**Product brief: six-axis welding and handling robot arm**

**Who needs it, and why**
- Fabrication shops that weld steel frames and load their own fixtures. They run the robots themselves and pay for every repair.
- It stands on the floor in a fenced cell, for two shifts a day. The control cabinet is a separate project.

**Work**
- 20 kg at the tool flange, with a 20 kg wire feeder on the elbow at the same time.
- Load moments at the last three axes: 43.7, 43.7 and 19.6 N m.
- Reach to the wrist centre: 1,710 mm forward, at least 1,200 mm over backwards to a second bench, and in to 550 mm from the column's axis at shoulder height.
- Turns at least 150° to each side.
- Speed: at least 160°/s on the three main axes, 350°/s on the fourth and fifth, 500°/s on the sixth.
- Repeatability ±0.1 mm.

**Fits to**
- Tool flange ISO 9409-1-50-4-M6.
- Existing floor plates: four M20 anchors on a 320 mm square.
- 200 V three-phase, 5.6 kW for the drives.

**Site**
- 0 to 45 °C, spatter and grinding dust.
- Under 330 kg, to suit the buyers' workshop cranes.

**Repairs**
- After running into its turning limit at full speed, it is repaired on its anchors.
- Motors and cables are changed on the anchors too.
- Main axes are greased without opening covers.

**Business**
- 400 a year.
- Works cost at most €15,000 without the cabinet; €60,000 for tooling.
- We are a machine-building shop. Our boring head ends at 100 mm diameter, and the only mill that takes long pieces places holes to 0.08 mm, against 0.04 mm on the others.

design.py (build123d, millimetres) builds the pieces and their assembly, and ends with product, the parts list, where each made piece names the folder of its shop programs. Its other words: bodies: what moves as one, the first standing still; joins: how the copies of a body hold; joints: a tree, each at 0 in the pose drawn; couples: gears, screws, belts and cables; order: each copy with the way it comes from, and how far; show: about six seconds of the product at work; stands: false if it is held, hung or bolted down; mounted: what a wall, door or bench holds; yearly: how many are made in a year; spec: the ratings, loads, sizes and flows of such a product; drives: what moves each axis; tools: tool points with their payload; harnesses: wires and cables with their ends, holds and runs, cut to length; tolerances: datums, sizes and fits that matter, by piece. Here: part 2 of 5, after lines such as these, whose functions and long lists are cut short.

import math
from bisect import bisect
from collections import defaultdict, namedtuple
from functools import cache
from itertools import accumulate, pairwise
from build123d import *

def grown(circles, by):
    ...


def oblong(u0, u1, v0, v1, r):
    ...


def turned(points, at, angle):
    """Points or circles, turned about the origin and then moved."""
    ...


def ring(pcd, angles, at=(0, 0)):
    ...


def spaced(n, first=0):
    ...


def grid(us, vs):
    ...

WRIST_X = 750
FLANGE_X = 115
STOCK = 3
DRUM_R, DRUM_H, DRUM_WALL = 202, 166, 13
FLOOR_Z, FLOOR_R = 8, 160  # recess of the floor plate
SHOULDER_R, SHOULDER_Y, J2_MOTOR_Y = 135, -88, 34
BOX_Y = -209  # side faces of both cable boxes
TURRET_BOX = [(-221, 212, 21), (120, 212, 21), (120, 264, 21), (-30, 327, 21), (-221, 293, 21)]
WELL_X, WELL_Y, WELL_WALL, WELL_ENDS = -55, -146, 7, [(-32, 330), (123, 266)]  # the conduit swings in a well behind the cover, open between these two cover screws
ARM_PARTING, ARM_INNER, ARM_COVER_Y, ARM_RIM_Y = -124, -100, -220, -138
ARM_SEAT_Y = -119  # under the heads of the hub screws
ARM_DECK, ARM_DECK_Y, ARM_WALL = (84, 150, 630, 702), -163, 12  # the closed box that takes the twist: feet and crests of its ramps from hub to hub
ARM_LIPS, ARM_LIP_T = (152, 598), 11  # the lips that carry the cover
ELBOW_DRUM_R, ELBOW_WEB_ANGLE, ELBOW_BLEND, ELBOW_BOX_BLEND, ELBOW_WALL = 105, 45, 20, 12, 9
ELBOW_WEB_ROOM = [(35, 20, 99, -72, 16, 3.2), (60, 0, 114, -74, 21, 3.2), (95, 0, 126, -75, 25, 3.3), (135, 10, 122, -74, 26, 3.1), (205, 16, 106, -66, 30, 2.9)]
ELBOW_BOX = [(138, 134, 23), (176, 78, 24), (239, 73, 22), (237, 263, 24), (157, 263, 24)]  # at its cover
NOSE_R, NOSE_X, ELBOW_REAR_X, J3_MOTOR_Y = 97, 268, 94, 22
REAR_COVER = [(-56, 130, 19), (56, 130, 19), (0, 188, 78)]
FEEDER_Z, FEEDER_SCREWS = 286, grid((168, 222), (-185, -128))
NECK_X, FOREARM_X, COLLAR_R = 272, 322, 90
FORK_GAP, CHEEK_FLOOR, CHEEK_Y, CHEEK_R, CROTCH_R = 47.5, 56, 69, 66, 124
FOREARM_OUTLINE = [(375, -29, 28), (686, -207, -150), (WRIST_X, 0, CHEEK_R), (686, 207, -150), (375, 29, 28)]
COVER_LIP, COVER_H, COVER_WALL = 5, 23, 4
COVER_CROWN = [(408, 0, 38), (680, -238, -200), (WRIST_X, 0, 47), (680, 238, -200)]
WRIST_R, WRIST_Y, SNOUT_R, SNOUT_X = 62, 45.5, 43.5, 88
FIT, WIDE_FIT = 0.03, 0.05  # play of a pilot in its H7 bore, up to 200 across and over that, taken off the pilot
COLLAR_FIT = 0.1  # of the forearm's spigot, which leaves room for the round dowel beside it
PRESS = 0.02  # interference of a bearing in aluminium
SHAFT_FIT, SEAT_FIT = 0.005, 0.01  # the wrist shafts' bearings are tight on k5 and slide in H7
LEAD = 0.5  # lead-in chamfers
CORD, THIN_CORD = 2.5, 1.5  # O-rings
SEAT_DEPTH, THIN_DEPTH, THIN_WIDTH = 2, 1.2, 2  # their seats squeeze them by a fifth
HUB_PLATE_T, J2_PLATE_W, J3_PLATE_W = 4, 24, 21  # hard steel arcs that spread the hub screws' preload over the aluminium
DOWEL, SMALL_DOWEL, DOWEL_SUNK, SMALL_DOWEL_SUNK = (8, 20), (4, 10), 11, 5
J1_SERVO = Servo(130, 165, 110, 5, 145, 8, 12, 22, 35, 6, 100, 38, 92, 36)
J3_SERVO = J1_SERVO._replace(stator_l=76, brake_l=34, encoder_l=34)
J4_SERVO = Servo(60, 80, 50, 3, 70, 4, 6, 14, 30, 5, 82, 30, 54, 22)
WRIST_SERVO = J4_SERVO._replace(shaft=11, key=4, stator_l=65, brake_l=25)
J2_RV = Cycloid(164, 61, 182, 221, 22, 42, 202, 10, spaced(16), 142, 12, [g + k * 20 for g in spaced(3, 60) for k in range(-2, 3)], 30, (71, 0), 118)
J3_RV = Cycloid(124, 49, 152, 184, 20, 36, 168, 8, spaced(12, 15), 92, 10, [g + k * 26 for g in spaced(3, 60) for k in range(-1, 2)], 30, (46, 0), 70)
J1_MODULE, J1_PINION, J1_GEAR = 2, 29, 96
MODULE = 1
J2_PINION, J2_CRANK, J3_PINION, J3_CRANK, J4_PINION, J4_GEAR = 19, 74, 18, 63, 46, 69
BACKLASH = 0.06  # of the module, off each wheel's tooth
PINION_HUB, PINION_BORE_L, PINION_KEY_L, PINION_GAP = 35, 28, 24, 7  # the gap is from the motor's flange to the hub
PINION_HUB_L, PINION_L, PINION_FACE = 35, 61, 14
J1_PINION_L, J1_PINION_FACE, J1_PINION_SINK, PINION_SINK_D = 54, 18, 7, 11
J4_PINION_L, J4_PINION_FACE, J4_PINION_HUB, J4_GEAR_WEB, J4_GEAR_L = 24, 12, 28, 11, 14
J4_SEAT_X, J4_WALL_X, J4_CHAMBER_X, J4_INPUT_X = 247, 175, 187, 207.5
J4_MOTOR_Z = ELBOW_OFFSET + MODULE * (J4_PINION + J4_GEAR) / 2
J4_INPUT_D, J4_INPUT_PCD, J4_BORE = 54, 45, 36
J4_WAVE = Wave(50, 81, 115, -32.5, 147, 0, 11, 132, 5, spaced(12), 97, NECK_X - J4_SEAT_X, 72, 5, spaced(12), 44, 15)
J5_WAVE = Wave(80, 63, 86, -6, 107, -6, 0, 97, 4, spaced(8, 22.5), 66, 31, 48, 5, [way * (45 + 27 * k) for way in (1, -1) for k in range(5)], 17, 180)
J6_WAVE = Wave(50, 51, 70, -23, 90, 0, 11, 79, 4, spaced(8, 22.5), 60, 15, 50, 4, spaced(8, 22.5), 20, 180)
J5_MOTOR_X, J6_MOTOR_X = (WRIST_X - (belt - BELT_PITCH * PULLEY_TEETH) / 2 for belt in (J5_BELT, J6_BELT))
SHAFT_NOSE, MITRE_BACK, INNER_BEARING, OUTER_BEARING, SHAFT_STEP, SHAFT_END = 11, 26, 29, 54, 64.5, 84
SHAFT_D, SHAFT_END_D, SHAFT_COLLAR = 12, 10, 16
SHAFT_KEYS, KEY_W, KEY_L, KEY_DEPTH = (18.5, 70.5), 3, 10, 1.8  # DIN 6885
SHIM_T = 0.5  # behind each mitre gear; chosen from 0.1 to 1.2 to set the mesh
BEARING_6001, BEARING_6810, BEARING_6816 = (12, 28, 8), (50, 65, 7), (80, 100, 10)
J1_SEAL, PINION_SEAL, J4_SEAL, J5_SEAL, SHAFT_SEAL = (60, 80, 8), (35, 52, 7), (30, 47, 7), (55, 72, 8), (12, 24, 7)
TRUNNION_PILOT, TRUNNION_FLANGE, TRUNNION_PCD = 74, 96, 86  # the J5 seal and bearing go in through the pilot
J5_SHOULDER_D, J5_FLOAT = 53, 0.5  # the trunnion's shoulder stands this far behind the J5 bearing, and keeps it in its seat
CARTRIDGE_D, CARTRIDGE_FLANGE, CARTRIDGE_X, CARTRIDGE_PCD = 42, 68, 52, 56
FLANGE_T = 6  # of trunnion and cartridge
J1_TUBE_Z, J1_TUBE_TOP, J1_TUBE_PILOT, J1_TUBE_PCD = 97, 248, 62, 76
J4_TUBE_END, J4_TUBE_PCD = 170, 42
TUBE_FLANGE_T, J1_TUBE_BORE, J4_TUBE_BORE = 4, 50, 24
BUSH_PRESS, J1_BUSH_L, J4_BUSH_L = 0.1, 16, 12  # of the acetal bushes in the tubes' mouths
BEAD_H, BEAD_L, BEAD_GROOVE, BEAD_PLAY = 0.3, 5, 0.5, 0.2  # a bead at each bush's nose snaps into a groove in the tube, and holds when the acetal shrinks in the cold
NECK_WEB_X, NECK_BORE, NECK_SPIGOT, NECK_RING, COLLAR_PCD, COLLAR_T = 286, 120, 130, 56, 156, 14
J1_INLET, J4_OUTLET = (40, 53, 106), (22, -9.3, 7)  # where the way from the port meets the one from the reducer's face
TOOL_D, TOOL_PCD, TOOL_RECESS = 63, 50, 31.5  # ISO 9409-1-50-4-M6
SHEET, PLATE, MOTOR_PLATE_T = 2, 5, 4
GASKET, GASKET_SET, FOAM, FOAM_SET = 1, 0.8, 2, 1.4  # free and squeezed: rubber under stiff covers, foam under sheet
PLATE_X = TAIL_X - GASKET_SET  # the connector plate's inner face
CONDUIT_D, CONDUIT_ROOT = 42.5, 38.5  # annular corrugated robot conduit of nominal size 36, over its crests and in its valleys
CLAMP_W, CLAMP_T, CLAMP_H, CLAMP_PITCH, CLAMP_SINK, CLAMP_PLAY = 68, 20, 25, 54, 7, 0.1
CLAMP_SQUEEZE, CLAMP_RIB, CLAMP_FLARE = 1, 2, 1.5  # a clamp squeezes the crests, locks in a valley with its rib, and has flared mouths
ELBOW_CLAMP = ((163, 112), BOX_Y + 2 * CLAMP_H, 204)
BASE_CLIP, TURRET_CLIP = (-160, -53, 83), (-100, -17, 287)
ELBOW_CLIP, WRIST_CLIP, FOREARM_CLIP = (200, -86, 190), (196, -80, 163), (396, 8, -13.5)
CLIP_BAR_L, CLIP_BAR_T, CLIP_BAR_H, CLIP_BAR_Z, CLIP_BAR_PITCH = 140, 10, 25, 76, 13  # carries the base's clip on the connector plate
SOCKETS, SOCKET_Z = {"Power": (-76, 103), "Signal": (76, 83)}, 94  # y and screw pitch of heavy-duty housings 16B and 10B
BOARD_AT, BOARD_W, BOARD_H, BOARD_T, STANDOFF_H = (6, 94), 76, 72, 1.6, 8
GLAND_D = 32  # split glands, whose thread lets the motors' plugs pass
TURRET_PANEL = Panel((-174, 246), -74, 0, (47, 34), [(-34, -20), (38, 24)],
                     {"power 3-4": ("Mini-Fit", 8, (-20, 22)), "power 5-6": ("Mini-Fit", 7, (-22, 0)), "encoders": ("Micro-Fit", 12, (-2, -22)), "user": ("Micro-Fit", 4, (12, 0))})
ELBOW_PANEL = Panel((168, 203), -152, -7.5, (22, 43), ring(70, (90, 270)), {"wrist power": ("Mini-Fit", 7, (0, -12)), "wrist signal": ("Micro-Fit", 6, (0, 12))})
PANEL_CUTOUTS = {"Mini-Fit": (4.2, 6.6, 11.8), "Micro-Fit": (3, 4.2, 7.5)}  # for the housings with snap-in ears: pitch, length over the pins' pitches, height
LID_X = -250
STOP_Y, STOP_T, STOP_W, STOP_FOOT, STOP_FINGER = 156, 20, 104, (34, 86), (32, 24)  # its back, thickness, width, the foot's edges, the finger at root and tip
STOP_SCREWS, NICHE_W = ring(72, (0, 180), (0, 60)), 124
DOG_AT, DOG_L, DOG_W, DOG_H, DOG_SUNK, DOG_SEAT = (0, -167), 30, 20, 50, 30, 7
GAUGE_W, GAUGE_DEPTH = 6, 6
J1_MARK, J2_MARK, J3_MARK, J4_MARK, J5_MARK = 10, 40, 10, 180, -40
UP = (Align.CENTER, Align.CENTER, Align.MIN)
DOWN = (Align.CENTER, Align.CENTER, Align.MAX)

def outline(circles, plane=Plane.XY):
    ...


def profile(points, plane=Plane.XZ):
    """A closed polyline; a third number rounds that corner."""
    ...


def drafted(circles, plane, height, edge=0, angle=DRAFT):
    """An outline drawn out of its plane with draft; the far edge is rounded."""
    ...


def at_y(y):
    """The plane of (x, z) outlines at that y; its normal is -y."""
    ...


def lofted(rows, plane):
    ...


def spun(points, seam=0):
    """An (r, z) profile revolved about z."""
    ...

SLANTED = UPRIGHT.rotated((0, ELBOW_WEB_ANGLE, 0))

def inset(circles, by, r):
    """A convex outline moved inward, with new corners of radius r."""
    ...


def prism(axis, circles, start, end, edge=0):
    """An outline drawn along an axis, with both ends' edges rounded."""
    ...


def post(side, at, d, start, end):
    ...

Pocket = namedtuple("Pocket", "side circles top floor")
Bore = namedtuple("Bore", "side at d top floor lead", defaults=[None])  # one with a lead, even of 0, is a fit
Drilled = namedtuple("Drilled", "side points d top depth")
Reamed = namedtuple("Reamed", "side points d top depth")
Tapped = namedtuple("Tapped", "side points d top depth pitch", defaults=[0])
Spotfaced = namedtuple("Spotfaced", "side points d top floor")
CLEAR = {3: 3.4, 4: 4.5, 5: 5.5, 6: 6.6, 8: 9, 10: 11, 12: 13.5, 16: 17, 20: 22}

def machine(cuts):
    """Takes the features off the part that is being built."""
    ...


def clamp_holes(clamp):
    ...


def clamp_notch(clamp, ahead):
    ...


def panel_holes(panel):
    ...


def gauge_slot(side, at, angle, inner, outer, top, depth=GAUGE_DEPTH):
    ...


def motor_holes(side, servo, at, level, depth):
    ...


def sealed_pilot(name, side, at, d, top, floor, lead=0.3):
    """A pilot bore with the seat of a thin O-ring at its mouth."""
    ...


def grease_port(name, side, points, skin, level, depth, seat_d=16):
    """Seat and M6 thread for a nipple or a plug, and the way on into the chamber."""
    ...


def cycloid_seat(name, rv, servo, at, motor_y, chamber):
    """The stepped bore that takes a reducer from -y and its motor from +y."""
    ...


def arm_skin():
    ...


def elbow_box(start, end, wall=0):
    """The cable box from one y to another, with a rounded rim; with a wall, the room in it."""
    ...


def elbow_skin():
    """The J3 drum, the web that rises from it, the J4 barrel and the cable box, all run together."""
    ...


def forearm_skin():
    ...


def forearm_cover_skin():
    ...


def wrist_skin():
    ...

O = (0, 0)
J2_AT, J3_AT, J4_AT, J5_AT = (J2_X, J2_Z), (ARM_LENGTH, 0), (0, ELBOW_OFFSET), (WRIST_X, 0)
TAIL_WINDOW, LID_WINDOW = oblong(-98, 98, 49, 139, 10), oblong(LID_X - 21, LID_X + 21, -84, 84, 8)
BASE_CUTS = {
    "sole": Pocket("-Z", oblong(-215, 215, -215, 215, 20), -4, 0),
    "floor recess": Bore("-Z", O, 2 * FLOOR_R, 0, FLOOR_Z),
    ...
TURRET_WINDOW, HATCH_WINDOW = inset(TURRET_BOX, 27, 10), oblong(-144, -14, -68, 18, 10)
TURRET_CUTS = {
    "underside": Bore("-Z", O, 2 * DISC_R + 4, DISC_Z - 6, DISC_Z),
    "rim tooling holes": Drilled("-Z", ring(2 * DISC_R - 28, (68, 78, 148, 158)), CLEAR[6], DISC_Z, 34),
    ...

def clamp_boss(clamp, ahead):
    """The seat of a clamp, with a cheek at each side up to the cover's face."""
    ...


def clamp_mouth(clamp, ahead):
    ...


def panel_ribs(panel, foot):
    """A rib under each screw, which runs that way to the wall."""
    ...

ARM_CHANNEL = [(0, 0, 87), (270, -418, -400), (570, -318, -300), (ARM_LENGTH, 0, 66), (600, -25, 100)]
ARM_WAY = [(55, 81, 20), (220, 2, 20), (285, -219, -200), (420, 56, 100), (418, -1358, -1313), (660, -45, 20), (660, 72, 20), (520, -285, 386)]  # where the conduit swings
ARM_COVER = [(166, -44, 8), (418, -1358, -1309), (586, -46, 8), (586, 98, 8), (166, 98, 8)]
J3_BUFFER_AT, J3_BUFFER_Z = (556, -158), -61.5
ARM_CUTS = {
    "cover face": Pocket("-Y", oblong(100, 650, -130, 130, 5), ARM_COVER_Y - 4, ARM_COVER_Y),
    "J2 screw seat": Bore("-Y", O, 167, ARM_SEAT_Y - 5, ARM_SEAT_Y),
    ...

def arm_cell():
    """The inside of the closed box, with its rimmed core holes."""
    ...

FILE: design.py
@cache
def arm_room():
    """The cable channel, dished at both hubs and widened under its lips, and the closed box under its deck."""
    floor, (start, rise, fall, end) = ARM_SEAT_Y - STOCK, ARM_DECK
    with BuildPart() as room:
        add(drafted(grown(ARM_CHANNEL, 3), at_y(ARM_COVER_Y - 12), ARM_COVER_Y - 12 - floor, 5))
        with BuildPart():
            add(prism("Y", ARM_WAY, ARM_COVER_Y - 12, ARM_DECK_Y, 6))
            add(prism("Z", oblong(*ARM_LIPS, ARM_COVER_Y - 20, ARM_COVER_Y + ARM_LIP_T, 5), -130, 130), mode=Mode.SUBTRACT)
        extrude(profile([(start - 6, floor + 8), (rise, ARM_DECK_Y, 32), (fall, ARM_DECK_Y, 32), (end + 6, floor + 8)], Plane.XY), amount=130, both=True, mode=Mode.SUBTRACT)
        add(arm_cell())
        add(post("+Z", J3_BUFFER_AT, 20, J3_BUFFER_Z, J3_BUFFER_Z + 26), mode=Mode.SUBTRACT)
    return room.part


def make_lower_arm():
    with BuildPart() as arm:
        add(arm_skin())
        add(arm_room(), mode=Mode.SUBTRACT)
        machine(ARM_CUTS)
    return arm.part


ELBOW_WINDOW, REAR_WINDOW = inset(ELBOW_BOX, 19, 12), grown(REAR_COVER, -12)
USER_X, FEEDER_SOCKET_AT, SENSOR_SOCKET_AT = 261, (-150, 260), (-108, 254)
ELBOW_GLAND, ELBOW_GLAND_Y = (138, 122), 88
J4_MOTOR_AT = (0, J4_MOTOR_Z)

ELBOW_CUTS = {
    "nose face": Bore("+X", J4_AT, 2 * NOSE_R + 16, NOSE_X + 6, NOSE_X),
    "J4 counterbore": Bore("+X", J4_AT, J4_WAVE.flange + 3, NOSE_X, J4_SEAT_X),
    **sealed_pilot("J4 reducer", "+X", J4_AT, J4_WAVE.body, J4_SEAT_X, J4_CHAMBER_X),
    "J4 seal seat": Bore("+X", J4_AT, J4_SEAL[1], J4_CHAMBER_X, J4_CHAMBER_X - 8, LEAD),
    "J4 tube way": Bore("+X", J4_AT, J4_BORE, J4_CHAMBER_X - 8, J4_WALL_X - STOCK - 1),
    "J4 case screws": Tapped("+X", ring(J4_WAVE.case_pcd, J4_WAVE.case_angles, J4_AT), 5, J4_SEAT_X, 11),
    "J4 zero": gauge_slot("+X", J4_AT, J4_MARK, NOSE_R - 9, NOSE_R + 1, NOSE_X),
    "feeder socket seat": Spotfaced("+X", [FEEDER_SOCKET_AT], 38, USER_X + 6, USER_X),
    "sensor socket seat": Spotfaced("+X", [SENSOR_SOCKET_AT], 32, USER_X + 6, USER_X),
    "feeder socket": Tapped("+X", [FEEDER_SOCKET_AT], 20, USER_X, 12, 1.5),
    "sensor socket": Tapped("+X", [SENSOR_SOCKET_AT], 16, USER_X, 12, 1.5),
    **grease_port("J3 plug", "-X", [(-20, 0)], -ELBOW_DRUM_R - 1, 2 - ELBOW_DRUM_R, 30),
    "rear face": Pocket("-X", grown(REAR_COVER, 4), ELBOW_REAR_X - 4, ELBOW_REAR_X),
    "rear screws": Tapped("-X", [(-65, 121), (65, 121), *ring(144, (0, 60, 120, 180), REAR_COVER[2][:2])], 5, ELBOW_REAR_X, 12),
    "J4 motor seat": Pocket("-X", turned(oblong(-34, 34, -34, 34, 11), J4_MOTOR_AT, 0), J4_WALL_X - 4, J4_WALL_X),
    **sealed_pilot("J4 motor", "-X", J4_MOTOR_AT, J4_SERVO.pilot, J4_WALL_X, J4_INPUT_X + 3),
    "J4 motor screws": motor_holes("-X", J4_SERVO, J4_MOTOR_AT, J4_WALL_X, 7.5),
    "box face": Pocket("-Y", grown(ELBOW_BOX, 5), BOX_Y - 4, BOX_Y),
    "cover screws": Tapped("-Y", [(246, 273), (148, 274), (128, 158), (251, 166), (248, 64), (206, 62)], 6, BOX_Y, 12),
    "clamp notch": clamp_notch(ELBOW_CLAMP, 56),
    "clamp screws": clamp_holes(ELBOW_CLAMP),
    "panel screws": panel_holes(ELBOW_PANEL),
    "clip pad": Bore("-Y", (ELBOW_CLIP[0], ELBOW_CLIP[2] + 7), 40, ELBOW_CLIP[1] - 4, ELBOW_CLIP[1]),
    "clip screw": Tapped("-Y", [ELBOW_CLIP[::2]], 5, ELBOW_CLIP[1], 10),
    "wrist clip pad": Bore("-Y", (WRIST_CLIP[0], WRIST_CLIP[2] - 6), 36, WRIST_CLIP[1] - 4, WRIST_CLIP[1]),
    "wrist clip screw": Tapped("-Y", [WRIST_CLIP[::2]], 5, WRIST_CLIP[1], 10),
    "J3 face": Bore("-Y", O, 236, SHOULDER_Y - 4, SHOULDER_Y),
    "J3 zero": gauge_slot("-Y", O, J3_MARK, 88, 116, SHOULDER_Y),
    "J3 motor seat": Bore("+Y", O, 170, J3_MOTOR_Y + 15, J3_MOTOR_Y),
    **cycloid_seat("J3", J3_RV, J3_SERVO, O, J3_MOTOR_Y, 150),
    "gland seat": Spotfaced("+Y", [ELBOW_GLAND], GLAND_D + 12, ELBOW_GLAND_Y + 14, ELBOW_GLAND_Y),
    "gland thread": Tapped("+Y", [ELBOW_GLAND], GLAND_D, ELBOW_GLAND_Y, 17, 1.5),
    "feeder seats": Spotfaced("+Z", FEEDER_SCREWS, 18, FEEDER_Z + 5, FEEDER_Z),
    "feeder screws": Tapped("+Z", FEEDER_SCREWS, 8, FEEDER_Z, 14),
    **grease_port("J4 nipple", "+Z", [(J4_CHAMBER_X + 3, 0)], 270, 261, 31, 18)}


@cache
def elbow_room():
    """Cable box, hollow web and motor room, round the hub that carries the J4 reducer."""
    rows = [(111, 68, 262, -84, 84, 2.6), (165, 61, 261, -90, 90, 2.4), (226, 60, 246, -90, 90, 2.1)]
    with BuildPart() as room:
        add([elbow_box(BOX_Y + 16, -56, ELBOW_WALL), lofted(ELBOW_WEB_ROOM, SLANTED)])
        add([post("+X", J4_AT, 2 * NOSE_R - 8, 229, NOSE_X), post("+Y", O, 2 * ELBOW_DRUM_R - 8, SHOULDER_Y, 2 * J3_MOTOR_Y)], mode=Mode.SUBTRACT)
        add(lofted(rows, Plane.XZ))
        add([prism("Y", ELBOW_WINDOW, BOX_Y - 8, BOX_Y + 30), prism("X", REAR_WINDOW, ELBOW_REAR_X - 8, 125)])
        add(prism("X", [(*J4_AT, 69), (0, 232, 46)], J4_WALL_X - STOCK, 245, 5), mode=Mode.SUBTRACT)
        with BuildPart(mode=Mode.SUBTRACT):
            add(clamp_boss(ELBOW_CLAMP, 50))
            add(clamp_mouth(ELBOW_CLAMP, 60), mode=Mode.SUBTRACT)
        add([post("-Y", ELBOW_CUTS["clip pad"].at, 30, -20, ELBOW_CLIP[1] - STOCK), post("+Y", ELBOW_GLAND, GLAND_D + 20, ELBOW_GLAND_Y - 13, 110),
             post("-Y", ELBOW_CUTS["wrist clip pad"].at, 28, -20, WRIST_CLIP[1] - STOCK), *panel_ribs(ELBOW_PANEL, (-45, 6)),
             *(post("+Z", p, 18, FEEDER_Z - 21, FEEDER_Z) for p in FEEDER_SCREWS)], mode=Mode.SUBTRACT)
    return room.part


def make_elbow_housing():
    with BuildPart() as housing:
        add(elbow_skin())
        add(elbow_room(), mode=Mode.SUBTRACT)
        machine(ELBOW_CUTS)
    return housing.part


BELT_RECESS = [(382, -29, 16), (684, -195, -150), (WRIST_X, 0, 55), (684, 195, -150), (382, 29, 16)]
COVER_SCREWS = [(358, 0), *grid((373, 474, 596, 696), (-51, 51)), (WRIST_X + 60.5, 0)]
PLATE_SCREWS = grid((-24, 24), (-39, 39))
COLLAR_SCREWS, COLLAR_DOWEL = ring(COLLAR_PCD, spaced(6)), (0, COLLAR_PCD / 2)
COLLAR_SEAT = [(FOREARM_X + COLLAR_T + 6.5, 59, 6.5), (390, 67, 6.5), (390, 98, 6.5), (FOREARM_X + COLLAR_T + 6.5, 98, 6.5)]
MOTOR_WINDOW = oblong(376, 600, -33, 33, 8)

FOREARM_CUTS = {
    "collar face": Bore("-X", O, 2 * COLLAR_R + 4, FOREARM_X - 8, FOREARM_X),
    "neck pilot": Bore("-X", O, NECK_SPIGOT, FOREARM_X, FOREARM_X + 5, LEAD),
    "collar holes": Drilled("-X", COLLAR_SCREWS, CLEAR[8], FOREARM_X, COLLAR_T + 1),
    "collar dowel": Reamed("-X", [COLLAR_DOWEL], 8, FOREARM_X, 10)}
for name, side, way, motor_x in (("near", "-Y", -1, J5_MOTOR_X), ("far", "+Y", 1, J6_MOTOR_X)):
    FOREARM_CUTS |= {
        f"{name} rim": Pocket(side, oblong(FOREARM_X + COLLAR_T, 840, -90, 90, 11), way * (COLLAR_R + 1), way * CHEEK_Y),
        **{f"{name} {level} screw seat": Pocket(side, [(x, up * z, r) for x, z, r in COLLAR_SEAT[::up]], way * CHEEK_Y, way * 30)
           for level, up in (("upper", 1), ("lower", -1))},
        f"{name} belt recess": Pocket(side, BELT_RECESS, way * CHEEK_Y, way * CHEEK_FLOOR),
        f"{name} cover screws": Tapped(side, COVER_SCREWS, 4, way * CHEEK_Y, 9),
        f"{name} plate screws": Tapped(side, turned(PLATE_SCREWS, (motor_x, 0), 0), 4, way * CHEEK_FLOOR, 11)}
FOREARM_CUTS |= {
    "J5 reducer pilot": Bore("-Y", J5_AT, J5_WAVE.body, -CHEEK_FLOOR, 2 - FORK_GAP, LEAD),
    "J5 case screws": Tapped("-Y", ring(J5_WAVE.case_pcd, J5_WAVE.case_angles, J5_AT), 4, -CHEEK_FLOOR, 10),
    "J5 zero": gauge_slot("-Y", J5_AT, J5_MARK, CHEEK_R - 4, CHEEK_R + 3, -CHEEK_Y, CHEEK_Y - FORK_GAP + 0.5),
    "trunnion pilot": Bore("+Y", J5_AT, TRUNNION_PILOT, CHEEK_FLOOR, FORK_GAP - 2, LEAD),
    "trunnion screws": Tapped("+Y", ring(TRUNNION_PCD, spaced(6), J5_AT), 4, CHEEK_FLOOR, 10)}


@cache
def forearm_room():
    """The bay of the two wrist motors, open to both sides and to the neck."""
    with BuildPart() as room:
        add(prism("Y", oblong(356, WRIST_X - CROTCH_R - 9, -49, 49, 22), -47, 47, 5))
        add(prism("Y", MOTOR_WINDOW, -CHEEK_Y - 8, CHEEK_Y + 8))
        add(prism("Y", oblong(J6_MOTOR_X - 15, J6_MOTOR_X + 15, -43, 0, 4), 0, CHEEK_Y + 8))  # lets the sockets pass
        revolve(profile([(FOREARM_X - 12, 0), (FOREARM_X - 12, 56), (FOREARM_X + 8, 56), (FOREARM_X + 26, 36), (FOREARM_X + 50, 36), (FOREARM_X + 50, 0)]), Axis.X)
        x, y, _ = FOREARM_CLIP
        add(prism("Y", oblong(x - 11, x + 11, -70, 0, 6), y - 2, y + 16), mode=Mode.SUBTRACT)
    return room.part


FOREARM_CUTS |= {"clip pad": Bore("-Y", (FOREARM_CLIP[0], -8), 32, FOREARM_CLIP[1] - 3, FOREARM_CLIP[1]),
                 "clip screw": Tapped("-Y", [FOREARM_CLIP[::2]], 5, FOREARM_CLIP[1], 10)}


def fork_gap():
    return post("+Y", J5_AT, 2 * CROTCH_R, -FORK_GAP, FORK_GAP)


def make_forearm():
    with BuildPart() as forearm:
        add(forearm_skin())
        add([forearm_room(), fork_gap()], mode=Mode.SUBTRACT)
        machine(FOREARM_CUTS)
    return forearm.part


J5_FACE_Y = J5_WAVE.face - CHEEK_FLOOR
WRIST_WALL, J5_DOWEL_SUNK = 7, 4.5  # the dowel's hole is blind, so that it can't drop into the mitre gears
WRIST_CUTS = {
    "near face": Bore("-Y", O, 2 * WRIST_R + 4, -WRIST_Y - 3, -WRIST_Y),
    "reducer room": Bore("-Y", O, J5_WAVE.body + 3, -WRIST_Y, J5_FACE_Y - 3),
    "J5 output pilot": Bore("-Y", O, J5_WAVE.output, J5_FACE_Y - 3, J5_FACE_Y, LEAD),
    "J5 output holes": Drilled("-Y", ring(J5_WAVE.hub_pcd, J5_WAVE.hub_angles), CLEAR[5], J5_FACE_Y, WRIST_WALL + 1),
    "J5 dowel": Reamed("-Y", ring(J5_WAVE.hub_pcd, [J5_WAVE.dowel_angle]), SMALL_DOWEL[0], J5_FACE_Y, J5_DOWEL_SUNK),
    "J5 zero": gauge_slot("-Y", O, J5_MARK, WRIST_R - 10, WRIST_R + 1, -WRIST_Y, 2 * GAUGE_DEPTH),
    "far face": Bore("+Y", O, 2 * WRIST_R + 4, WRIST_Y + 3, WRIST_Y),
    "seal seat": Bore("+Y", O, J5_SEAL[1], WRIST_Y, INNER_BEARING + 8, LEAD),
    "bearing seat": Bore("+Y", O, BEARING_6810[1] - PRESS, INNER_BEARING + 8, INNER_BEARING, LEAD),
    "gear chamber": Bore("+Y", O, 59, INNER_BEARING, J5_FACE_Y + WRIST_WALL),
    "snout face": Bore("+X", O, 2 * SNOUT_R + 4, SNOUT_X + 5, SNOUT_X),
    "J6 reducer pilot": Bore("+X", O, J6_WAVE.body, SNOUT_X, CARTRIDGE_X, LEAD),
    "cartridge pilot": Bore("+X", O, CARTRIDGE_D, CARTRIDGE_X, 12, LEAD),
    "J6 case screws": Tapped("+X", ring(J6_WAVE.case_pcd, J6_WAVE.case_angles), 4, SNOUT_X, 11),
    "J6 zero": gauge_slot("+X", O, 0, SNOUT_R - 5, SNOUT_R + 2, SNOUT_X),
    "cartridge screws": Tapped("+X", ring(CARTRIDGE_PCD, spaced(4, 45)), 4, CARTRIDGE_X, 8),
    **grease_port("nipple", "+Z", [(0, 8)], WRIST_R + 1, WRIST_R - 11, 24, 16),
    **grease_port("plug", "-Z", [(0, 8)], -WRIST_R - 1, 8 - WRIST_R, 27, 12)}


def make_wrist_body():
    with BuildPart() as body:
        add(wrist_skin())
        machine(WRIST_CUTS)
    return body.part


FOREARM_COVER_CUTS = {"joint face": Pocket("-Z", grown(FOREARM_OUTLINE, 4), -3, 0), "screw holes": Drilled("-Z", COVER_SCREWS, CLEAR[4], 0, COVER_LIP + 1)}


def forearm_cover_room():
    return drafted(grown(COVER_CROWN, 2 - COVER_WALL), Plane.XY.offset(-3), COVER_H - COVER_WALL + 3, 8, 14)


def make_forearm_cover():
    with BuildPart() as cover:
        add(forearm_cover_skin())
        add(forearm_cover_room(), mode=Mode.SUBTRACT)
        machine(FOREARM_COVER_CUTS)
    return cover.part


REAR_COVER_H, REAR_COVER_LIP = 66, 6
REAR_COVER_CUTS = {"joint face": Pocket("-Z", grown(REAR_COVER, 4), -3, 0), "screw holes": Drilled("-Z", ELBOW_CUTS["rear screws"].points, CLEAR[5], 0, REAR_COVER_LIP + 1)}
REAR_CUP = [(-46, 142, 18), (46, 142, 18), (0, 188, 65)]


def rear_cover_skin():
    with BuildPart() as skin:
        add(drafted(REAR_COVER, Plane.XY.offset(-2), REAR_COVER_LIP + 2, 1.5, 3))
        add(drafted(REAR_CUP, Plane.XY.offset(REAR_COVER_LIP), REAR_COVER_H - REAR_COVER_LIP, 13, 2))
    return skin.part


def rear_cover_room():
    return drafted(grown(REAR_CUP, -COVER_WALL), Plane.XY.offset(-3), REAR_COVER_H - COVER_WALL + 3, 9, 2)


def make_elbow_rear_cover():
    with BuildPart() as cover:
        add(rear_cover_skin())
        add(rear_cover_room(), mode=Mode.SUBTRACT)
        machine(REAR_COVER_CUTS)
    return cover.part


# ================================================================ sheet pieces
Blank = namedtuple("Blank", "thickness circles holes windows taps", defaults=[(), (), ()])  # holes, taps: (size, points)
BOARD_HOLES = grid((4 - BOARD_W / 2, BOARD_W / 2 - 4), (4 - BOARD_H / 2, BOARD_H / 2 - 4))
SOCKET_SCREWS = {name: grid((-16, 16), (-pitch / 2, pitch / 2)) for name, (_, pitch) in SOCKETS.items()}
CLIP_BAR_Y = BASE_CLIP[1] + CLIP_BAR_T / 2
CLIP_BAR_SCREWS = [(CLIP_BAR_Y, CLIP_BAR_Z + way * CLIP_BAR_PITCH / 2) for way in (-1, 1)]
EARTH_AT, BATTERY_EARS = (-46, 128), [(0, -35), (0, 35)]
PLATE_OUTLINE = oblong(-118, 118, 33, 155, 8)

FLOOR_PLATE = Blank(SHEET, [(0, 0, FLOOR_R - 1)], [(CLEAR[5], BASE_CUTS["floor screws"].points), (4, [(FLOOR_R - 30, 0)])])  # with a weep hole
CONNECTOR_PLATE = Blank(PLATE, PLATE_OUTLINE, [(CLEAR[5], BASE_CUTS["plate screws"].points), (CLEAR[5], CLIP_BAR_SCREWS)],
                        [turned(oblong(-17.5, 17.5, 8.5 - pitch / 2, pitch / 2 - 8.5, 2), (y, SOCKET_Z), 0) for y, pitch in SOCKETS.values()],
                        [(4, [p for name, (y, _) in SOCKETS.items() for p in turned(SOCKET_SCREWS[name], (y, SOCKET_Z), 0)]), (3, turned(BOARD_HOLES, BOARD_AT, 0)), (5, [EARTH_AT])])
PLATE_GASKET = Blank(GASKET, PLATE_OUTLINE, CONNECTOR_PLATE.holes[:1], [grown(TAIL_WINDOW, 1)])
BATTERY_LID = Blank(SHEET, oblong(LID_X - 35, LID_X + 35, -102, 102, 7), [(CLEAR[5], BASE_CUTS["lid screws"].points), (CLEAR[5], turned(BATTERY_EARS, (LID_X, 0), 0))])
LID_GASKET = Blank(GASKET, BATTERY_LID.circles, BATTERY_LID.holes[:1], [LID_WINDOW])
TURRET_COVER = Blank(SHEET, grown(TURRET_BOX, -7), [(CLEAR[6], TURRET_CUTS["cover screws"].points), (CLEAR[8], TURRET_CUTS["sill screws"].points)])
HATCH_LID = Blank(SHEET, oblong(-161, 4, -87, 37, 7), [(CLEAR[5], TURRET_CUTS["hatch screws"].points)])
LOWER_ARM_COVER = Blank(SHEET, ARM_COVER, [(CLEAR[6], ARM_CUTS["cover screws"].points)])
ELBOW_COVER = Blank(SHEET, grown(ELBOW_BOX, -2), [(CLEAR[6], ELBOW_CUTS["cover screws"].points)])
TURRET_GASKET = TURRET_COVER._replace(thickness=FOAM, circles=[(*WELL_ENDS[0], 9), TURRET_COVER.circles[-1], *TURRET_COVER.circles[:2], (*WELL_ENDS[1], 9),  # open at the well
                                                               *((u, v, -r) for u, v, r in (TURRET_WINDOW[1], TURRET_WINDOW[0], TURRET_WINDOW[-1]))])
HATCH_GASKET = HATCH_LID._replace(thickness=FOAM, windows=[HATCH_WINDOW])
ELBOW_GASKET = ELBOW_COVER._replace(thickness=FOAM, windows=[ELBOW_WINDOW])
REAR_GASKET = Blank(GASKET, REAR_COVER, [(CLEAR[5], ELBOW_CUTS["rear screws"].points)], [REAR_WINDOW])
FOREARM_GASKET = Blank(GASKET, FOREARM_OUTLINE, [(CLEAR[4], COVER_SCREWS)], [BELT_RECESS])
MOTOR_PLATE = Blank(MOTOR_PLATE_T, oblong(-33, 33, -44.5, 44.5, 3), [(WRIST_SERVO.pilot + 0.2, [O])],
                    [[(x - 2.5, z, CLEAR[4] / 2), (x + 2.5, z, CLEAR[4] / 2)] for x, z in PLATE_SCREWS], [(4, ring(WRIST_SERVO.pcd, spaced(4, 45)))])


def hub_plate(rv, width):
    """An arc under one of the three groups of hub screws."""
    holes, r = ring(rv.hub_pcd, rv.hub_angles[:len(rv.hub_angles) // 3]), width / 2
    return Blank(HUB_PLATE_T, [(*holes[0], r), (0, 0, rv.hub_pcd / 2 + r - 0.1), (*holes[-1], r), (0, 0, r + 0.1 - rv.hub_pcd / 2)], [(CLEAR[rv.hub_bolt], holes)])


def plug_panel(panel):
    """A cut-out for each plug pair, into which the ears of its fixed housing snap."""
    (u, v), windows = panel.half, []
    for family, pins, at in panel.plugs.values():
        pitch, ends, height = PANEL_CUTOUTS[family]
        half = (pins * pitch + ends) / 2
        windows.append(turned(oblong(-half, half, -height / 2, height / 2, 1), at, 0))
    return Blank(SHEET, oblong(-u, u, -v, v, 6), [(CLEAR[5], panel.screws)], windows)

def stop_plate():
    """A foot with a tapered finger, which has a wide fillet at its root."""
    (low, high), (root, tip) = STOP_FOOT, STOP_FINGER
    side = [(STOP_W / 2 - 9, low + 9, 9), (STOP_W / 2 - 9, high - 9, 9), (root / 2 + 10, high + 10, -10), (tip / 2 - 3, DRUM_H - 3, 3)]
    return Blank(STOP_T, side + [(-u, v, r) for u, v, r in side[::-1]], [(CLEAR[16], STOP_SCREWS)])


J2_HUB_PLATE, J3_HUB_PLATE = hub_plate(J2_RV, J2_PLATE_W), hub_plate(J3_RV, J3_PLATE_W)
TURRET_PLUG_PANEL, ELBOW_PLUG_PANEL, STOP_PLATE = plug_panel(TURRET_PANEL), plug_panel(ELBOW_PANEL), stop_plate()


def flat(blank):
    with BuildPart() as plate:
        with BuildSketch():
            if len(blank.circles) > 1:
                add(outline(blank.circles))
            else:
                Circle(blank.circles[0][2])
            for d, points in (*blank.holes, *blank.taps):
                with Locations(points):
                    Circle(d / 2, mode=Mode.SUBTRACT)
            for window in blank.windows:
                add(outline(window), mode=Mode.SUBTRACT)
        extrude(amount=blank.thickness)
    return plate.part


def make_floor_plate():
    return flat(FLOOR_PLATE)


def make_connector_plate():
    return flat(CONNECTOR_PLATE)


def make_plate_gasket():
    return flat(PLATE_GASKET)


def make_battery_lid():
    return flat(BATTERY_LID)


def make_lid_gasket():
    return flat(LID_GASKET)


def make_turret_cover():
    return flat(TURRET_COVER)


def make_hatch_lid():
    return flat(HATCH_LID)


def make_lower_arm_cover():
    return flat(LOWER_ARM_COVER)


def make_elbow_cover():
    return flat(ELBOW_COVER)


def make_turret_gasket():
    return flat(TURRET_GASKET)


def make_hatch_gasket():
    return flat(HATCH_GASKET)


def make_elbow_gasket():
    return flat(ELBOW_GASKET)


def make_rear_gasket():
    return flat(REAR_GASKET)


def make_forearm_gasket():
    return flat(FOREARM_GASKET)


def make_j2_hub_plate():
    return flat(J2_HUB_PLATE)


def make_j3_hub_plate():
    return flat(J3_HUB_PLATE)


def make_motor_plate():
    return flat(MOTOR_PLATE)


def make_turret_plug_panel():
    return flat(TURRET_PLUG_PANEL)


def make_elbow_plug_panel():
    return flat(ELBOW_PLUG_PANEL)


def make_stop_plate():
    return flat(STOP_PLATE)


def make_encoder_board():
    with BuildPart() as board:
        with BuildSketch():
            Rectangle(BOARD_W, BOARD_H)
            with Locations(BOARD_HOLES):
                Circle(1.6, mode=Mode.SUBTRACT)
        extrude(amount=BOARD_T)
    return board.part


# ================================================================ conduit clamps: the conduit runs along z, the screws along y
CLAMP_CUTS = {"rib": Bore("+Z", O, CONDUIT_ROOT, CLAMP_T / 2, -CLAMP_T / 2),
              **{f"{name} bed": Bore(side, O, CONDUIT_D - CLAMP_SQUEEZE, way * CLAMP_T / 2, way * CLAMP_RIB / 2, CLAMP_FLARE) for name, side, way in (("front", "+Z", 1), ("rear", "-Z", -1))},
              "screw holes": Drilled("+Y", [(-CLAMP_PITCH / 2, 0), (CLAMP_PITCH / 2, 0)], CLEAR[6], CLAMP_H, CLAMP_H + 0.5)}
CLAMP_SINKS = {"screw seats": Spotfaced("+Y", CLAMP_CUTS["screw holes"].points, 11, CLAMP_H, CLAMP_H - CLAMP_SINK)}


def clamp_half(cuts):
    with BuildPart() as half:
        Box(CLAMP_W, CLAMP_H, CLAMP_T, align=(Align.CENTER, Align.MIN, Align.CENTER))
        machine(cuts)
    return half.part


def make_conduit_seat():
    return clamp_half(CLAMP_CUTS)


def make_conduit_cap():
    return clamp_half(CLAMP_CUTS | CLAMP_SINKS)


# ================================================================ pieces from flat bar
CLIP_BAR_CUTS = {"plate screws": Tapped("-X", [(0, z - CLIP_BAR_Z) for _, z in CLIP_BAR_SCREWS], 5, 0, 13),
                 "clip screw": Tapped("-Y", [(BASE_CLIP[0] - PLATE_X, BASE_CLIP[2] - CLIP_BAR_Z)], 5, -CLIP_BAR_T / 2, CLIP_BAR_T + 2)}
DOG_CUTS = {"screw seat": Spotfaced("+Z", [O], 11, DOG_H, DOG_H - DOG_SEAT), "screw hole": Drilled("+Z", [O], CLEAR[6], DOG_H, DOG_H + 0.5)}


def make_clip_bar():
    with BuildPart() as bar:
        Box(CLIP_BAR_L, CLIP_BAR_T, CLIP_BAR_H, align=(Align.MIN, Align.CENTER, Align.CENTER))
        machine(CLIP_BAR_CUTS)
    return bar.part


def make_stop_dog():
    with BuildPart() as dog:
        Box(DOG_L, DOG_W, DOG_H, align=UP)
        machine(DOG_CUTS)
    return dog.part


# ================================================================ gears
def flank(module, teeth, backlash):
    """(radius, half the tooth's angle) at the root, and at three points up a 20 degree involute."""
    pitch, alpha = module * teeth / 2, math.radians(20)
    base, root, tip = pitch * math.cos(alpha), pitch - 1.25 * module, pitch + module

    def half(r):
        a = math.acos(min(base / r, 1))
        return (math.pi / 2 - backlash) / teeth + math.tan(alpha) - alpha - math.tan(a) + a

    start = base if base > root + 0.05 * module else root
    return [(r, half(r)) for r in (root, start, (start + tip) / 2, tip)]


def toothed(module, teeth, z=0):
    """A spur gear's outline at height z, one tooth on +x."""
    steps, edges = flank(module, teeth, BACKLASH), []
    for k in range(teeth):
        def at(r, angle):
            return r * math.cos(k * math.tau / teeth + angle), r * math.sin(k * math.tau / teeth + angle), z
        rising, falling = [at(r, -a) for r, a in steps], [at(r, a) for r, a in steps[::-1]]
        edges += [Edge.make_three_point_arc(*rising[1:]), Edge.make_three_point_arc(rising[3], at(steps[3][0], 0), falling[0]), Edge.make_three_point_arc(*falling[:3]),
                  Edge.make_line(falling[3], at(steps[0][0], math.tau / teeth - steps[0][1]))]
        if steps[0] != steps[1]:
            edges += [Edge.make_line(*rising[:2]), Edge.make_line(*falling[2:])]
    return Face(Wire(edges))


KEYWAY = {3: 1.4, 4: 1.8, 5: 2.3, 6: 2.8}  # DIN 6885, depth in the hub
KEY_PROUD = {3: 1.2, 4: 1.5, 5: 2, 6: 2.5}
PINION_CHIP_R = 14.2


def keyway(bore, key, start, end):
    with Locations((0, 0, start)):
        Box(bore / 2 + KEYWAY[round(key)], key, end - start, align=(Align.MIN, Align.CENTER, Align.MIN), mode=Mode.SUBTRACT)


def pinion_outside(module, teeth, length, face):
    hub, tip, neck = PINION_HUB / 2, module * (teeth / 2 + 1), module * (teeth / 2 - 1.5)
    waist = [(hub, PINION_HUB_L - 6.5), (hub - 6.5, PINION_HUB_L), (neck, PINION_HUB_L), (neck, length - face)] if neck < hub else [(hub, length - face)]
    return [(hub - LEAD, 0), (hub, LEAD), *waist, (tip, length - face), (tip, length - LEAD), (tip - LEAD, length)]


def cut_teeth(module, teeth, start, end):
    with Locations((0, 0, start)):
        gaps = Cylinder(module * (teeth / 2 + 3), end - start, align=UP, mode=Mode.PRIVATE)
    add(gaps - Solid.extrude(toothed(module, teeth, start), (0, 0, end - start)), mode=Mode.SUBTRACT)


def pinion(module, teeth, length, face, sink=0):
    """Keyed on the motor's shaft and drawn against its end by an M6 screw; the hub is the seal's track."""
    bore, screw = J1_SERVO.shaft / 2, CLEAR[6] / 2
    head = [(PINION_SINK_D / 2, length), (PINION_SINK_D / 2, length - sink), (screw, length - sink)] if sink else [(screw, length)]
    with BuildPart() as gear:
        add(spun([*pinion_outside(module, teeth, length, face), *head, (screw, PINION_BORE_L), (PINION_CHIP_R, PINION_BORE_L), (PINION_CHIP_R, PINION_KEY_L),
                  (bore, PINION_KEY_L), (bore, LEAD), (bore + LEAD, 0)], 180 / teeth))
        keyway(J1_SERVO.shaft, J1_SERVO.key, 0, PINION_KEY_L)
        cut_teeth(module, teeth, length - face, length)
    return gear.part


def make_j1_pinion():
    return pinion(J1_MODULE, J1_PINION, J1_PINION_L, J1_PINION_FACE, J1_PINION_SINK)


def make_j2_pinion():
    return pinion(MODULE, J2_PINION, PINION_L, PINION_FACE)


def make_j3_pinion():
    return pinion(MODULE, J3_PINION, PINION_L, PINION_FACE)


J4_SET_SCREW_Z = 5


def make_j4_pinion():
    bore, hub, tip, start = J4_SERVO.shaft / 2, J4_PINION_HUB / 2, MODULE * (J4_PINION / 2 + 1), J4_PINION_L - J4_PINION_FACE
    with BuildPart() as gear:
        add(spun([(bore + LEAD, 0), (hub - LEAD, 0), (hub, LEAD), (hub, start), (tip, start), (tip, J4_PINION_L), (bore, J4_PINION_L), (bore, LEAD)], 180 / J4_PINION))
        keyway(J4_SERVO.shaft, J4_SERVO.key, 0, J4_PINION_L)
        add(post("+X", (0, J4_SET_SCREW_Z), 4, bore, hub + 1), mode=Mode.SUBTRACT)
        cut_teeth(MODULE, J4_PINION, start, J4_PINION_L)
    return gear.part


def make_j4_gear():
    bore, pilot, tip = J4_BORE / 2, J4_INPUT_D / 2, MODULE * (J4_GEAR / 2 + 1)
    with BuildPart() as gear:
        add(spun([(bore, 0), (tip, 0), (tip, J4_GEAR_L), (pilot + LEAD, J4_GEAR_L), (pilot, J4_GEAR_L - LEAD), (pilot, J4_GEAR_WEB), (bore, J4_GEAR_WEB)], 180 / J4_GEAR))
        with PolarLocations(J4_INPUT_PCD / 2, 6):
            Cylinder(CLEAR[4] / 2, J4_GEAR_WEB, align=UP, mode=Mode.SUBTRACT)
        cut_teeth(MODULE, J4_GEAR, 0, J4_GEAR_L)
    return gear.part


# ================================================================ turned pieces: outside and inside as (r, z), z rising
Round = namedtuple("Round", "outside inside cuts")


def tube_bore(d, length, bush_l):
    """Each mouth has a chamfer, and a groove for its bush's bead."""
    r, near, far = d / 2, bush_l - BEAD_L - BEAD_PLAY, bush_l - 1
    mouth = [(r + LEAD, 0), (r, LEAD), (r, near), (r + BEAD_GROOVE, near), (r + BEAD_GROOVE, far), (r, far)]
    return [(radius, depth - TUBE_FLANGE_T) for radius, depth in mouth] + [(radius, length - depth) for radius, depth in mouth[::-1]]


def bush(d, wall, flange, length):
    """Lines a tube's mouth, so that the wires bear on a rounded lip; the flange lies on z = 0."""
    r, bore, lip = (d + BUSH_PRESS) / 2, d / 2 - wall, wall + 1
    catch = BEAD_L - length
    bead = [(r - LEAD, -length), (r + BEAD_H, catch - 1), (r + BEAD_H, catch), (r, catch)]
    return Round([*bead, (r, 0), (flange / 2, 0), (flange / 2, lip)], [(bore + LEAD, -length), (bore, LEAD - length), (bore, lip, 2 * wall - 0.5)], {})


J1_BUSH, J4_BUSH = bush(J1_TUBE_BORE, 3, 58, J1_BUSH_L), bush(J4_TUBE_BORE, 2, 29, J4_BUSH_L)
J1_TUBE_L, J4_TUBE_L = J1_TUBE_TOP - J1_TUBE_Z, NECK_WEB_X - J4_TUBE_END
J1_TUBE = Round([(44, -TUBE_FLANGE_T), (44, 0), ((J1_TUBE_PILOT - 0.05) / 2, 0), ((J1_TUBE_PILOT - 0.05) / 2, 15), (J1_SEAL[0] / 2, 17), (J1_SEAL[0] / 2, J1_TUBE_L - 3), (J1_SEAL[0] / 2 - 1, J1_TUBE_L)],
                tube_bore(J1_TUBE_BORE, J1_TUBE_L, J1_BUSH_L),
                {"screw holes": Drilled("-Z", ring(J1_TUBE_PCD, spaced(4, 45)), CLEAR[5], -TUBE_FLANGE_T, TUBE_FLANGE_T + 1)})
J4_TUBE = Round([(26, -TUBE_FLANGE_T), (26, 0), (J4_SEAL[0] / 2, 0), (J4_SEAL[0] / 2, J4_TUBE_L - 2), (J4_SEAL[0] / 2 - 0.8, J4_TUBE_L)],
                tube_bore(J4_TUBE_BORE, J4_TUBE_L, J4_BUSH_L),
                {"screw holes": Drilled("-Z", ring(J4_TUBE_PCD, spaced(4, 45)), CLEAR[4], -TUBE_FLANGE_T, TUBE_FLANGE_T + 1)})
NECK_L, NECK_WEB = FOREARM_X - NECK_X, NECK_WEB_X - NECK_X
NECK = Round([(NOSE_R - 3, -3), (NOSE_R - 2, -2), (NOSE_R - 2, 10), (COLLAR_R, 26), (COLLAR_R, NECK_L - 1), (COLLAR_R - 1, NECK_L), ((NECK_SPIGOT - COLLAR_FIT) / 2, NECK_L),
              ((NECK_SPIGOT - COLLAR_FIT) / 2, NECK_L + 3.5), ((NECK_SPIGOT - COLLAR_FIT) / 2 - LEAD, NECK_L + 4)],
             [(J4_WAVE.output / 2 + LEAD, -3), (J4_WAVE.output / 2, LEAD - 3), (J4_WAVE.output / 2, 0), (NECK_RING / 2 + CORD, 0), (NECK_RING / 2 + CORD, SEAT_DEPTH),
              (J4_SEAL[0] / 2 + 0.05, SEAT_DEPTH), (J4_SEAL[0] / 2 + 0.05, NECK_WEB - THIN_DEPTH), (J4_SEAL[0] / 2 + THIN_WIDTH, NECK_WEB - THIN_DEPTH),
              (J4_SEAL[0] / 2 + THIN_WIDTH, NECK_WEB), (NECK_BORE / 2, NECK_WEB), (NECK_BORE / 2, NECK_L + 4)],
             {"output holes": Drilled("-Z", ring(J4_WAVE.hub_pcd, J4_WAVE.hub_angles), CLEAR[5], 0, NECK_WEB + 1),
              "output dowel": Reamed("-Z", ring(J4_WAVE.hub_pcd, [J4_WAVE.dowel_angle]), SMALL_DOWEL[0], 0, 6),
              "J4 zero": gauge_slot("-Z", O, J4_MARK, NOSE_R - 9, NOSE_R, -3),
              "grease riser": Drilled("-Z", [J4_OUTLET[:2]], 4, 0, J4_OUTLET[2]),
              **grease_port("J4 plug", "+X", [J4_OUTLET[1:]], NOSE_R - 1, NOSE_R - 11, NOSE_R - 8 - J4_OUTLET[0], 12),
              "tube screws": Tapped("+Z", ring(J4_TUBE_PCD, spaced(4, 45)), 4, NECK_WEB, 7.5),
              "collar screws": Tapped("+Z", COLLAR_SCREWS, 8, NECK_L, 17),
              "collar dowel": Reamed("+Z", [COLLAR_DOWEL], 8, NECK_L, 12)})
TRUNNION_END = CHEEK_FLOOR + FLANGE_T
SEAT_R, SHAFT_R, SEAL_R = (BEARING_6001[1] + SEAT_FIT) / 2, (SHAFT_D + SHAFT_FIT) / 2, SHAFT_SEAL[1] / 2
BEARING_SEATS = [(SEAT_R, INNER_BEARING + 8), (SEAL_R + LEAD, INNER_BEARING + 8), (SEAL_R, INNER_BEARING + 9), (SEAL_R, OUTER_BEARING), (SEAT_R, OUTER_BEARING),
                 (SEAT_R, TRUNNION_END - LEAD), (SEAT_R + LEAD, TRUNNION_END)]
SEAT_MOUTH = [(SEAT_R + LEAD, INNER_BEARING), (SEAT_R, INNER_BEARING + LEAD)]
JOURNAL_R, TRUNNION_R, CARTRIDGE_R = (BEARING_6810[0] - FIT / 2) / 2, (TRUNNION_PILOT - FIT) / 2, (CARTRIDGE_D - FIT) / 2
J5_SHOULDER, TRACK_R = INNER_BEARING + BEARING_6810[2] + J5_FLOAT, J5_SEAL[0] / 2
TRACK_START = J5_SHOULDER + (TRACK_R - J5_SHOULDER_D / 2) / math.tan(math.radians(30))  # a cone leads the seal's lip onto its track
TRUNNION = Round([(JOURNAL_R - LEAD, INNER_BEARING), (JOURNAL_R, INNER_BEARING + 1), (JOURNAL_R, J5_SHOULDER), (J5_SHOULDER_D / 2, J5_SHOULDER),
                  (TRACK_R, TRACK_START), (TRACK_R, FORK_GAP), (TRUNNION_R - LEAD, FORK_GAP), (TRUNNION_R, FORK_GAP + LEAD),
                  (TRUNNION_R, CHEEK_FLOOR), (TRUNNION_FLANGE / 2, CHEEK_FLOOR), (TRUNNION_FLANGE / 2, TRUNNION_END)], SEAT_MOUTH + BEARING_SEATS,
                 {"screw holes": Drilled("+Z", ring(TRUNNION_PCD, spaced(6)), CLEAR[4], TRUNNION_END, FLANGE_T + 1)})
CARTRIDGE_TOP = CARTRIDGE_X + FLANGE_T
CARTRIDGE = Round([(CARTRIDGE_R - LEAD, INNER_BEARING), (CARTRIDGE_R, INNER_BEARING + LEAD), (CARTRIDGE_R, CARTRIDGE_X), (CARTRIDGE_FLANGE / 2, CARTRIDGE_X),
                   (CARTRIDGE_FLANGE / 2, CARTRIDGE_TOP), (20, CARTRIDGE_TOP), (20, TRUNNION_END)], SEAT_MOUTH + BEARING_SEATS,
                  {"screw holes": Drilled("+Z", ring(CARTRIDGE_PCD, spaced(4, 45)), CLEAR[4], CARTRIDGE_TOP, FLANGE_T + 1)})
TOOL_T = FLANGE_X - SNOUT_X - J6_WAVE.face
TOOL_SPIGOT, TOOL_SOCKET = 24, 4
SPIGOT_R, SPIGOT_END = (TOOL_SPIGOT - FIT) / 2, THIN_DEPTH - TOOL_SOCKET
TOOL_FLANGE = Round([(SPIGOT_R - LEAD, SPIGOT_END), (SPIGOT_R, SPIGOT_END + LEAD), (SPIGOT_R, 0), (TOOL_D / 2, 0), (TOOL_D / 2, TOOL_T - LEAD), (TOOL_D / 2 - LEAD, TOOL_T)],
                    [(0, SPIGOT_END), (0, TOOL_T - 6), (TOOL_RECESS / 2, TOOL_T - 6), (TOOL_RECESS / 2, TOOL_T - LEAD), (TOOL_RECESS / 2 + LEAD, TOOL_T)],
                    {"screw seats": Spotfaced("+Z", ring(J6_WAVE.hub_pcd, J6_WAVE.hub_angles), 8, TOOL_T, TOOL_T - 6),
                     "screw holes": Drilled("+Z", ring(J6_WAVE.hub_pcd, J6_WAVE.hub_angles), CLEAR[4], TOOL_T, TOOL_T + 1),
                     "tool screws": Tapped("+Z", ring(TOOL_PCD, spaced(4, 45)), 6, TOOL_T, TOOL_T + 2),
                     "output dowel": Reamed("+Z", ring(J6_WAVE.hub_pcd, [J6_WAVE.dowel_angle]), SMALL_DOWEL[0], TOOL_T, TOOL_T + 1),
                     "tool dowel": Reamed("+Z", [(TOOL_PCD / 2, 0)], 6, TOOL_T, TOOL_T + 1)})
CIRCLIP_Z = OUTER_BEARING + BEARING_6001[2]
END_R, COLLAR_Z = (SHAFT_END_D - 0.02) / 2, MITRE_BACK + SHIM_T
WRIST_SHAFT = Round([(END_R - LEAD, SHAFT_NOSE), (END_R, SHAFT_NOSE + LEAD), (END_R, COLLAR_Z), (SHAFT_COLLAR / 2, COLLAR_Z), (SHAFT_COLLAR / 2, INNER_BEARING),
                     (SHAFT_R, INNER_BEARING), (SHAFT_R, CIRCLIP_Z), (5.75, CIRCLIP_Z), (5.75, CIRCLIP_Z + 1.1), (SHAFT_R, CIRCLIP_Z + 1.1),  # groove for DIN 471 12 x 1
                     (SHAFT_R, SHAFT_STEP - LEAD), (SHAFT_R - 0.3, SHAFT_STEP), (END_R, SHAFT_STEP), (END_R, SHAFT_END - LEAD), (END_R - LEAD, SHAFT_END)], [(0, SHAFT_NOSE), (0, SHAFT_END)],
                    {**{f"keyseat {k}": Pocket("+X", [(0, z + way * (KEY_L - KEY_W) / 2, KEY_W / 2) for way in (-1, 1)], SHAFT_END_D / 2, SHAFT_END_D / 2 - KEY_DEPTH) for k, z in enumerate(SHAFT_KEYS, 1)},
                     "end screw": Tapped("+Z", [O], 4, SHAFT_END, 10)})


def lathed(piece):
    with BuildPart() as part:
        revolve(profile([*piece.outside, *piece.inside[::-1]], Plane.YZ), Axis.Z)
        machine(piece.cuts)
    return part.part


def make_j1_cable_tube():
    return lathed(J1_TUBE)


def make_j4_cable_tube():
    return lathed(J4_TUBE)


def make_j1_tube_bush():
    return lathed(J1_BUSH)


def make_j4_tube_bush():
    return lathed(J4_BUSH)


def make_forearm_neck():
    return lathed(NECK)


def make_wrist_trunnion():
    return lathed(TRUNNION)


def make_j6_cartridge():
    return lathed(CARTRIDGE)


def make_tool_flange():
    return lathed(TOOL_FLANGE)


def make_wrist_shaft():
    return lathed(WRIST_SHAFT)


# ================================================================ servomotors: flange on z = 0, shaft up, sockets toward +y
def servo_levels(m):
    """Where the stator, the brake and the encoder end."""
    return -m.stator_l, -m.stator_l - m.brake_l, -m.stator_l - m.brake_l - m.encoder_l


def servo_sockets(m):
    """The power and the encoder socket: middle of the mouth, and the way that the plug comes out."""
    stator, brake, encoder = servo_levels(m)
    if m.frame > 100:
        return [((0, m.frame / 2 + 16, stator + 22), (0, 1, 0)), ((0, m.encoder_d / 2 + 14, (brake + encoder) / 2), (0, 1, 0))]
    if m is J4_SERVO:
        return [((0, m.frame / 2 + 6, stator + 16), (0, 0, 1)), ((14, m.frame / 2 + 6, brake - 2), (0, 0, 1))]
    return [((-2, m.frame / 2 + 6, stator + 12), (-1, 0, 0)), ((-2, m.frame / 2 + 6, brake - 5.5), (-1, 0, 0))]


def servo_socket(m, k):
    at, out = servo_sockets(m)[k]
    with Locations(Plane(at, z_dir=out, x_dir=(1, 0, 0) if out[0] == 0 else (0, 0, 1))):
        if m.frame > 100:
            Cylinder((10.5, 7.5)[k], 18, align=DOWN)
            Cylinder((8.5, 5.5)[k], 10, align=DOWN, mode=Mode.SUBTRACT)
            Cylinder((6.5, 4)[k], 10, align=DOWN)
        else:
            with Locations((0, -2 - 3 * k, 0)):
                Box(17 - 6 * k, 14 + 6 * k, 14, align=DOWN)
            Box(*((13.2, 7.2, 6), (8.8, 6.8, 6))[k], align=DOWN, mode=Mode.SUBTRACT)  # Micro-Fit 2x4 and Nano-Fit 2x3


def servo_case(m, top, bottom, relief):
    """A length of the square frame; its corners are relieved for the flange screws."""
    with BuildPart() as case:
        with BuildSketch(Plane.XY.offset(bottom)):
            Rectangle(m.frame, m.frame)
            Circle(m.corner / 2, mode=Mode.INTERSECT)
            with PolarLocations(m.pcd / 2 + 10 * relief, 4, 45):
                if relief:
                    SlotCenterToCenter(20, 2.1 * m.bolt, mode=Mode.SUBTRACT)
                else:
                    Circle(CLEAR[m.bolt] / 2, mode=Mode.SUBTRACT)
        extrude(amount=top - bottom)
    return case.part


def make_servo_stator(m):
    end = servo_levels(m)[0]
    with BuildPart() as stator:
        add([servo_case(m, 0, -m.flange_t, False), servo_case(m, -m.flange_t, end, True)])
        add(spun([(0, 0), ((m.pilot - FIT) / 2, 0), ((m.pilot - FIT) / 2, m.pilot_h - LEAD), (m.pilot / 2 - LEAD, m.pilot_h), (0, m.pilot_h)]))
        servo_socket(m, 0)
        add([post("+Z", O, m.shaft + 0.1, end, m.pilot_h), post("+Z", O, m.frame / 2 + 1, end + 8, -m.flange_t - 4)], mode=Mode.SUBTRACT)
    return stator.part


def shaft_key(d, key, start, end):
    return prism("X", [(0, start + key / 2, key / 2 - 0.01), (0, end - key / 2, key / 2 - 0.01)], d / 2 - 2, d / 2 + KEY_PROUD[key])


def make_servo_rotor(m):
    """Shaft with its key, magnets, brake disc and encoder disc."""
    stator, brake, _ = servo_levels(m)
    r = m.shaft / 2 - 0.005
    with BuildPart() as rotor:
        add(spun([(0, brake - 10), (r, brake - 10), (r, m.shaft_l - LEAD), (r - LEAD, m.shaft_l), (0, m.shaft_l)], 90))
        add([post("+Z", O, m.frame / 2, stator + 8.2, -m.flange_t - 4.2), post("+Z", O, 0.66 * m.frame, stator - 8, stator - 3), post("+Z", O, 0.6 * m.encoder_d, brake - 10, brake - 8)])
        add(shaft_key(m.shaft, m.key, 9, m.shaft_l - 2))
        if m.frame > 100:
            add(post("+Z", O, 6, m.shaft_l - 16, m.shaft_l), mode=Mode.SUBTRACT)
    return rotor.part


def make_servo_brake(m):
    stator, end, _ = servo_levels(m)
    with BuildPart() as brake:
        add(servo_case(m, stator, end, True))
        add(spun([(0, stator), (m.frame, stator), (m.corner / 2, end + m.frame / 12), (m.frame / 2 - 3, end), (0, end)], 20), mode=Mode.INTERSECT)
        add([post("+Z", O, m.shaft + 2, end, stator), post("+Z", O, 0.66 * m.frame + 2, stator - 8.3, stator - 2.7)], mode=Mode.SUBTRACT)
    return brake.part


def make_servo_encoder(m):
    _, brake, end = servo_levels(m)
    with BuildPart() as cap:
        add(spun([(0, brake), (m.encoder_d / 2, brake), (m.encoder_d / 2 - 1, end, 4), (0, end)]))
        servo_socket(m, 1)
        add(post("+Z", O, 0.7 * m.encoder_d, end + 4, brake), mode=Mode.SUBTRACT)
    return cap.part


# ================================================================ cycloidal reducers: carrier's face on z = 0, input side up
def ball_rows(rv):
    return [(rv.carrier / 2, z) for z in (12 + rv.ball / 2, rv.length - 4 - rv.ball / 2)]


def race_grooves(rv):
    for r, z in ball_rows(rv):
        with Locations((0, 0, z)):
            Torus(r, rv.ball / 2 + 0.05, mode=Mode.SUBTRACT)


def crank_radius(rv):
    return MODULE * (J2_PINION + J2_CRANK if rv is J2_RV else J3_PINION + J3_CRANK) / 2


def make_cycloid_case(rv):
    bore, body, flange, groove = rv.carrier / 2 + 0.1, (rv.body - rv.fit) / 2, rv.flange / 2, rv.flange_to + 8
    with BuildPart() as case:
        add(spun([(bore, 8), (body - 1, 8), (body - 1, rv.flange_from), (flange, rv.flange_from), (flange, rv.flange_to), (body, rv.flange_to), (body, groove - 1.7), (rv.body / 2 - SEAT_DEPTH, groove - 1.7),
                  (rv.body / 2 - SEAT_DEPTH, groove + 1.7), (body, groove + 1.7), (body, rv.length - 1), (body - 1, rv.length), (bore, rv.length)]))
        race_grooves(rv)
        machine({"screws": Drilled("+Z", ring(rv.case_pcd, rv.case_angles), CLEAR[rv.case_bolt], rv.flange_to, rv.flange_to - rv.flange_from)})
    return case.part
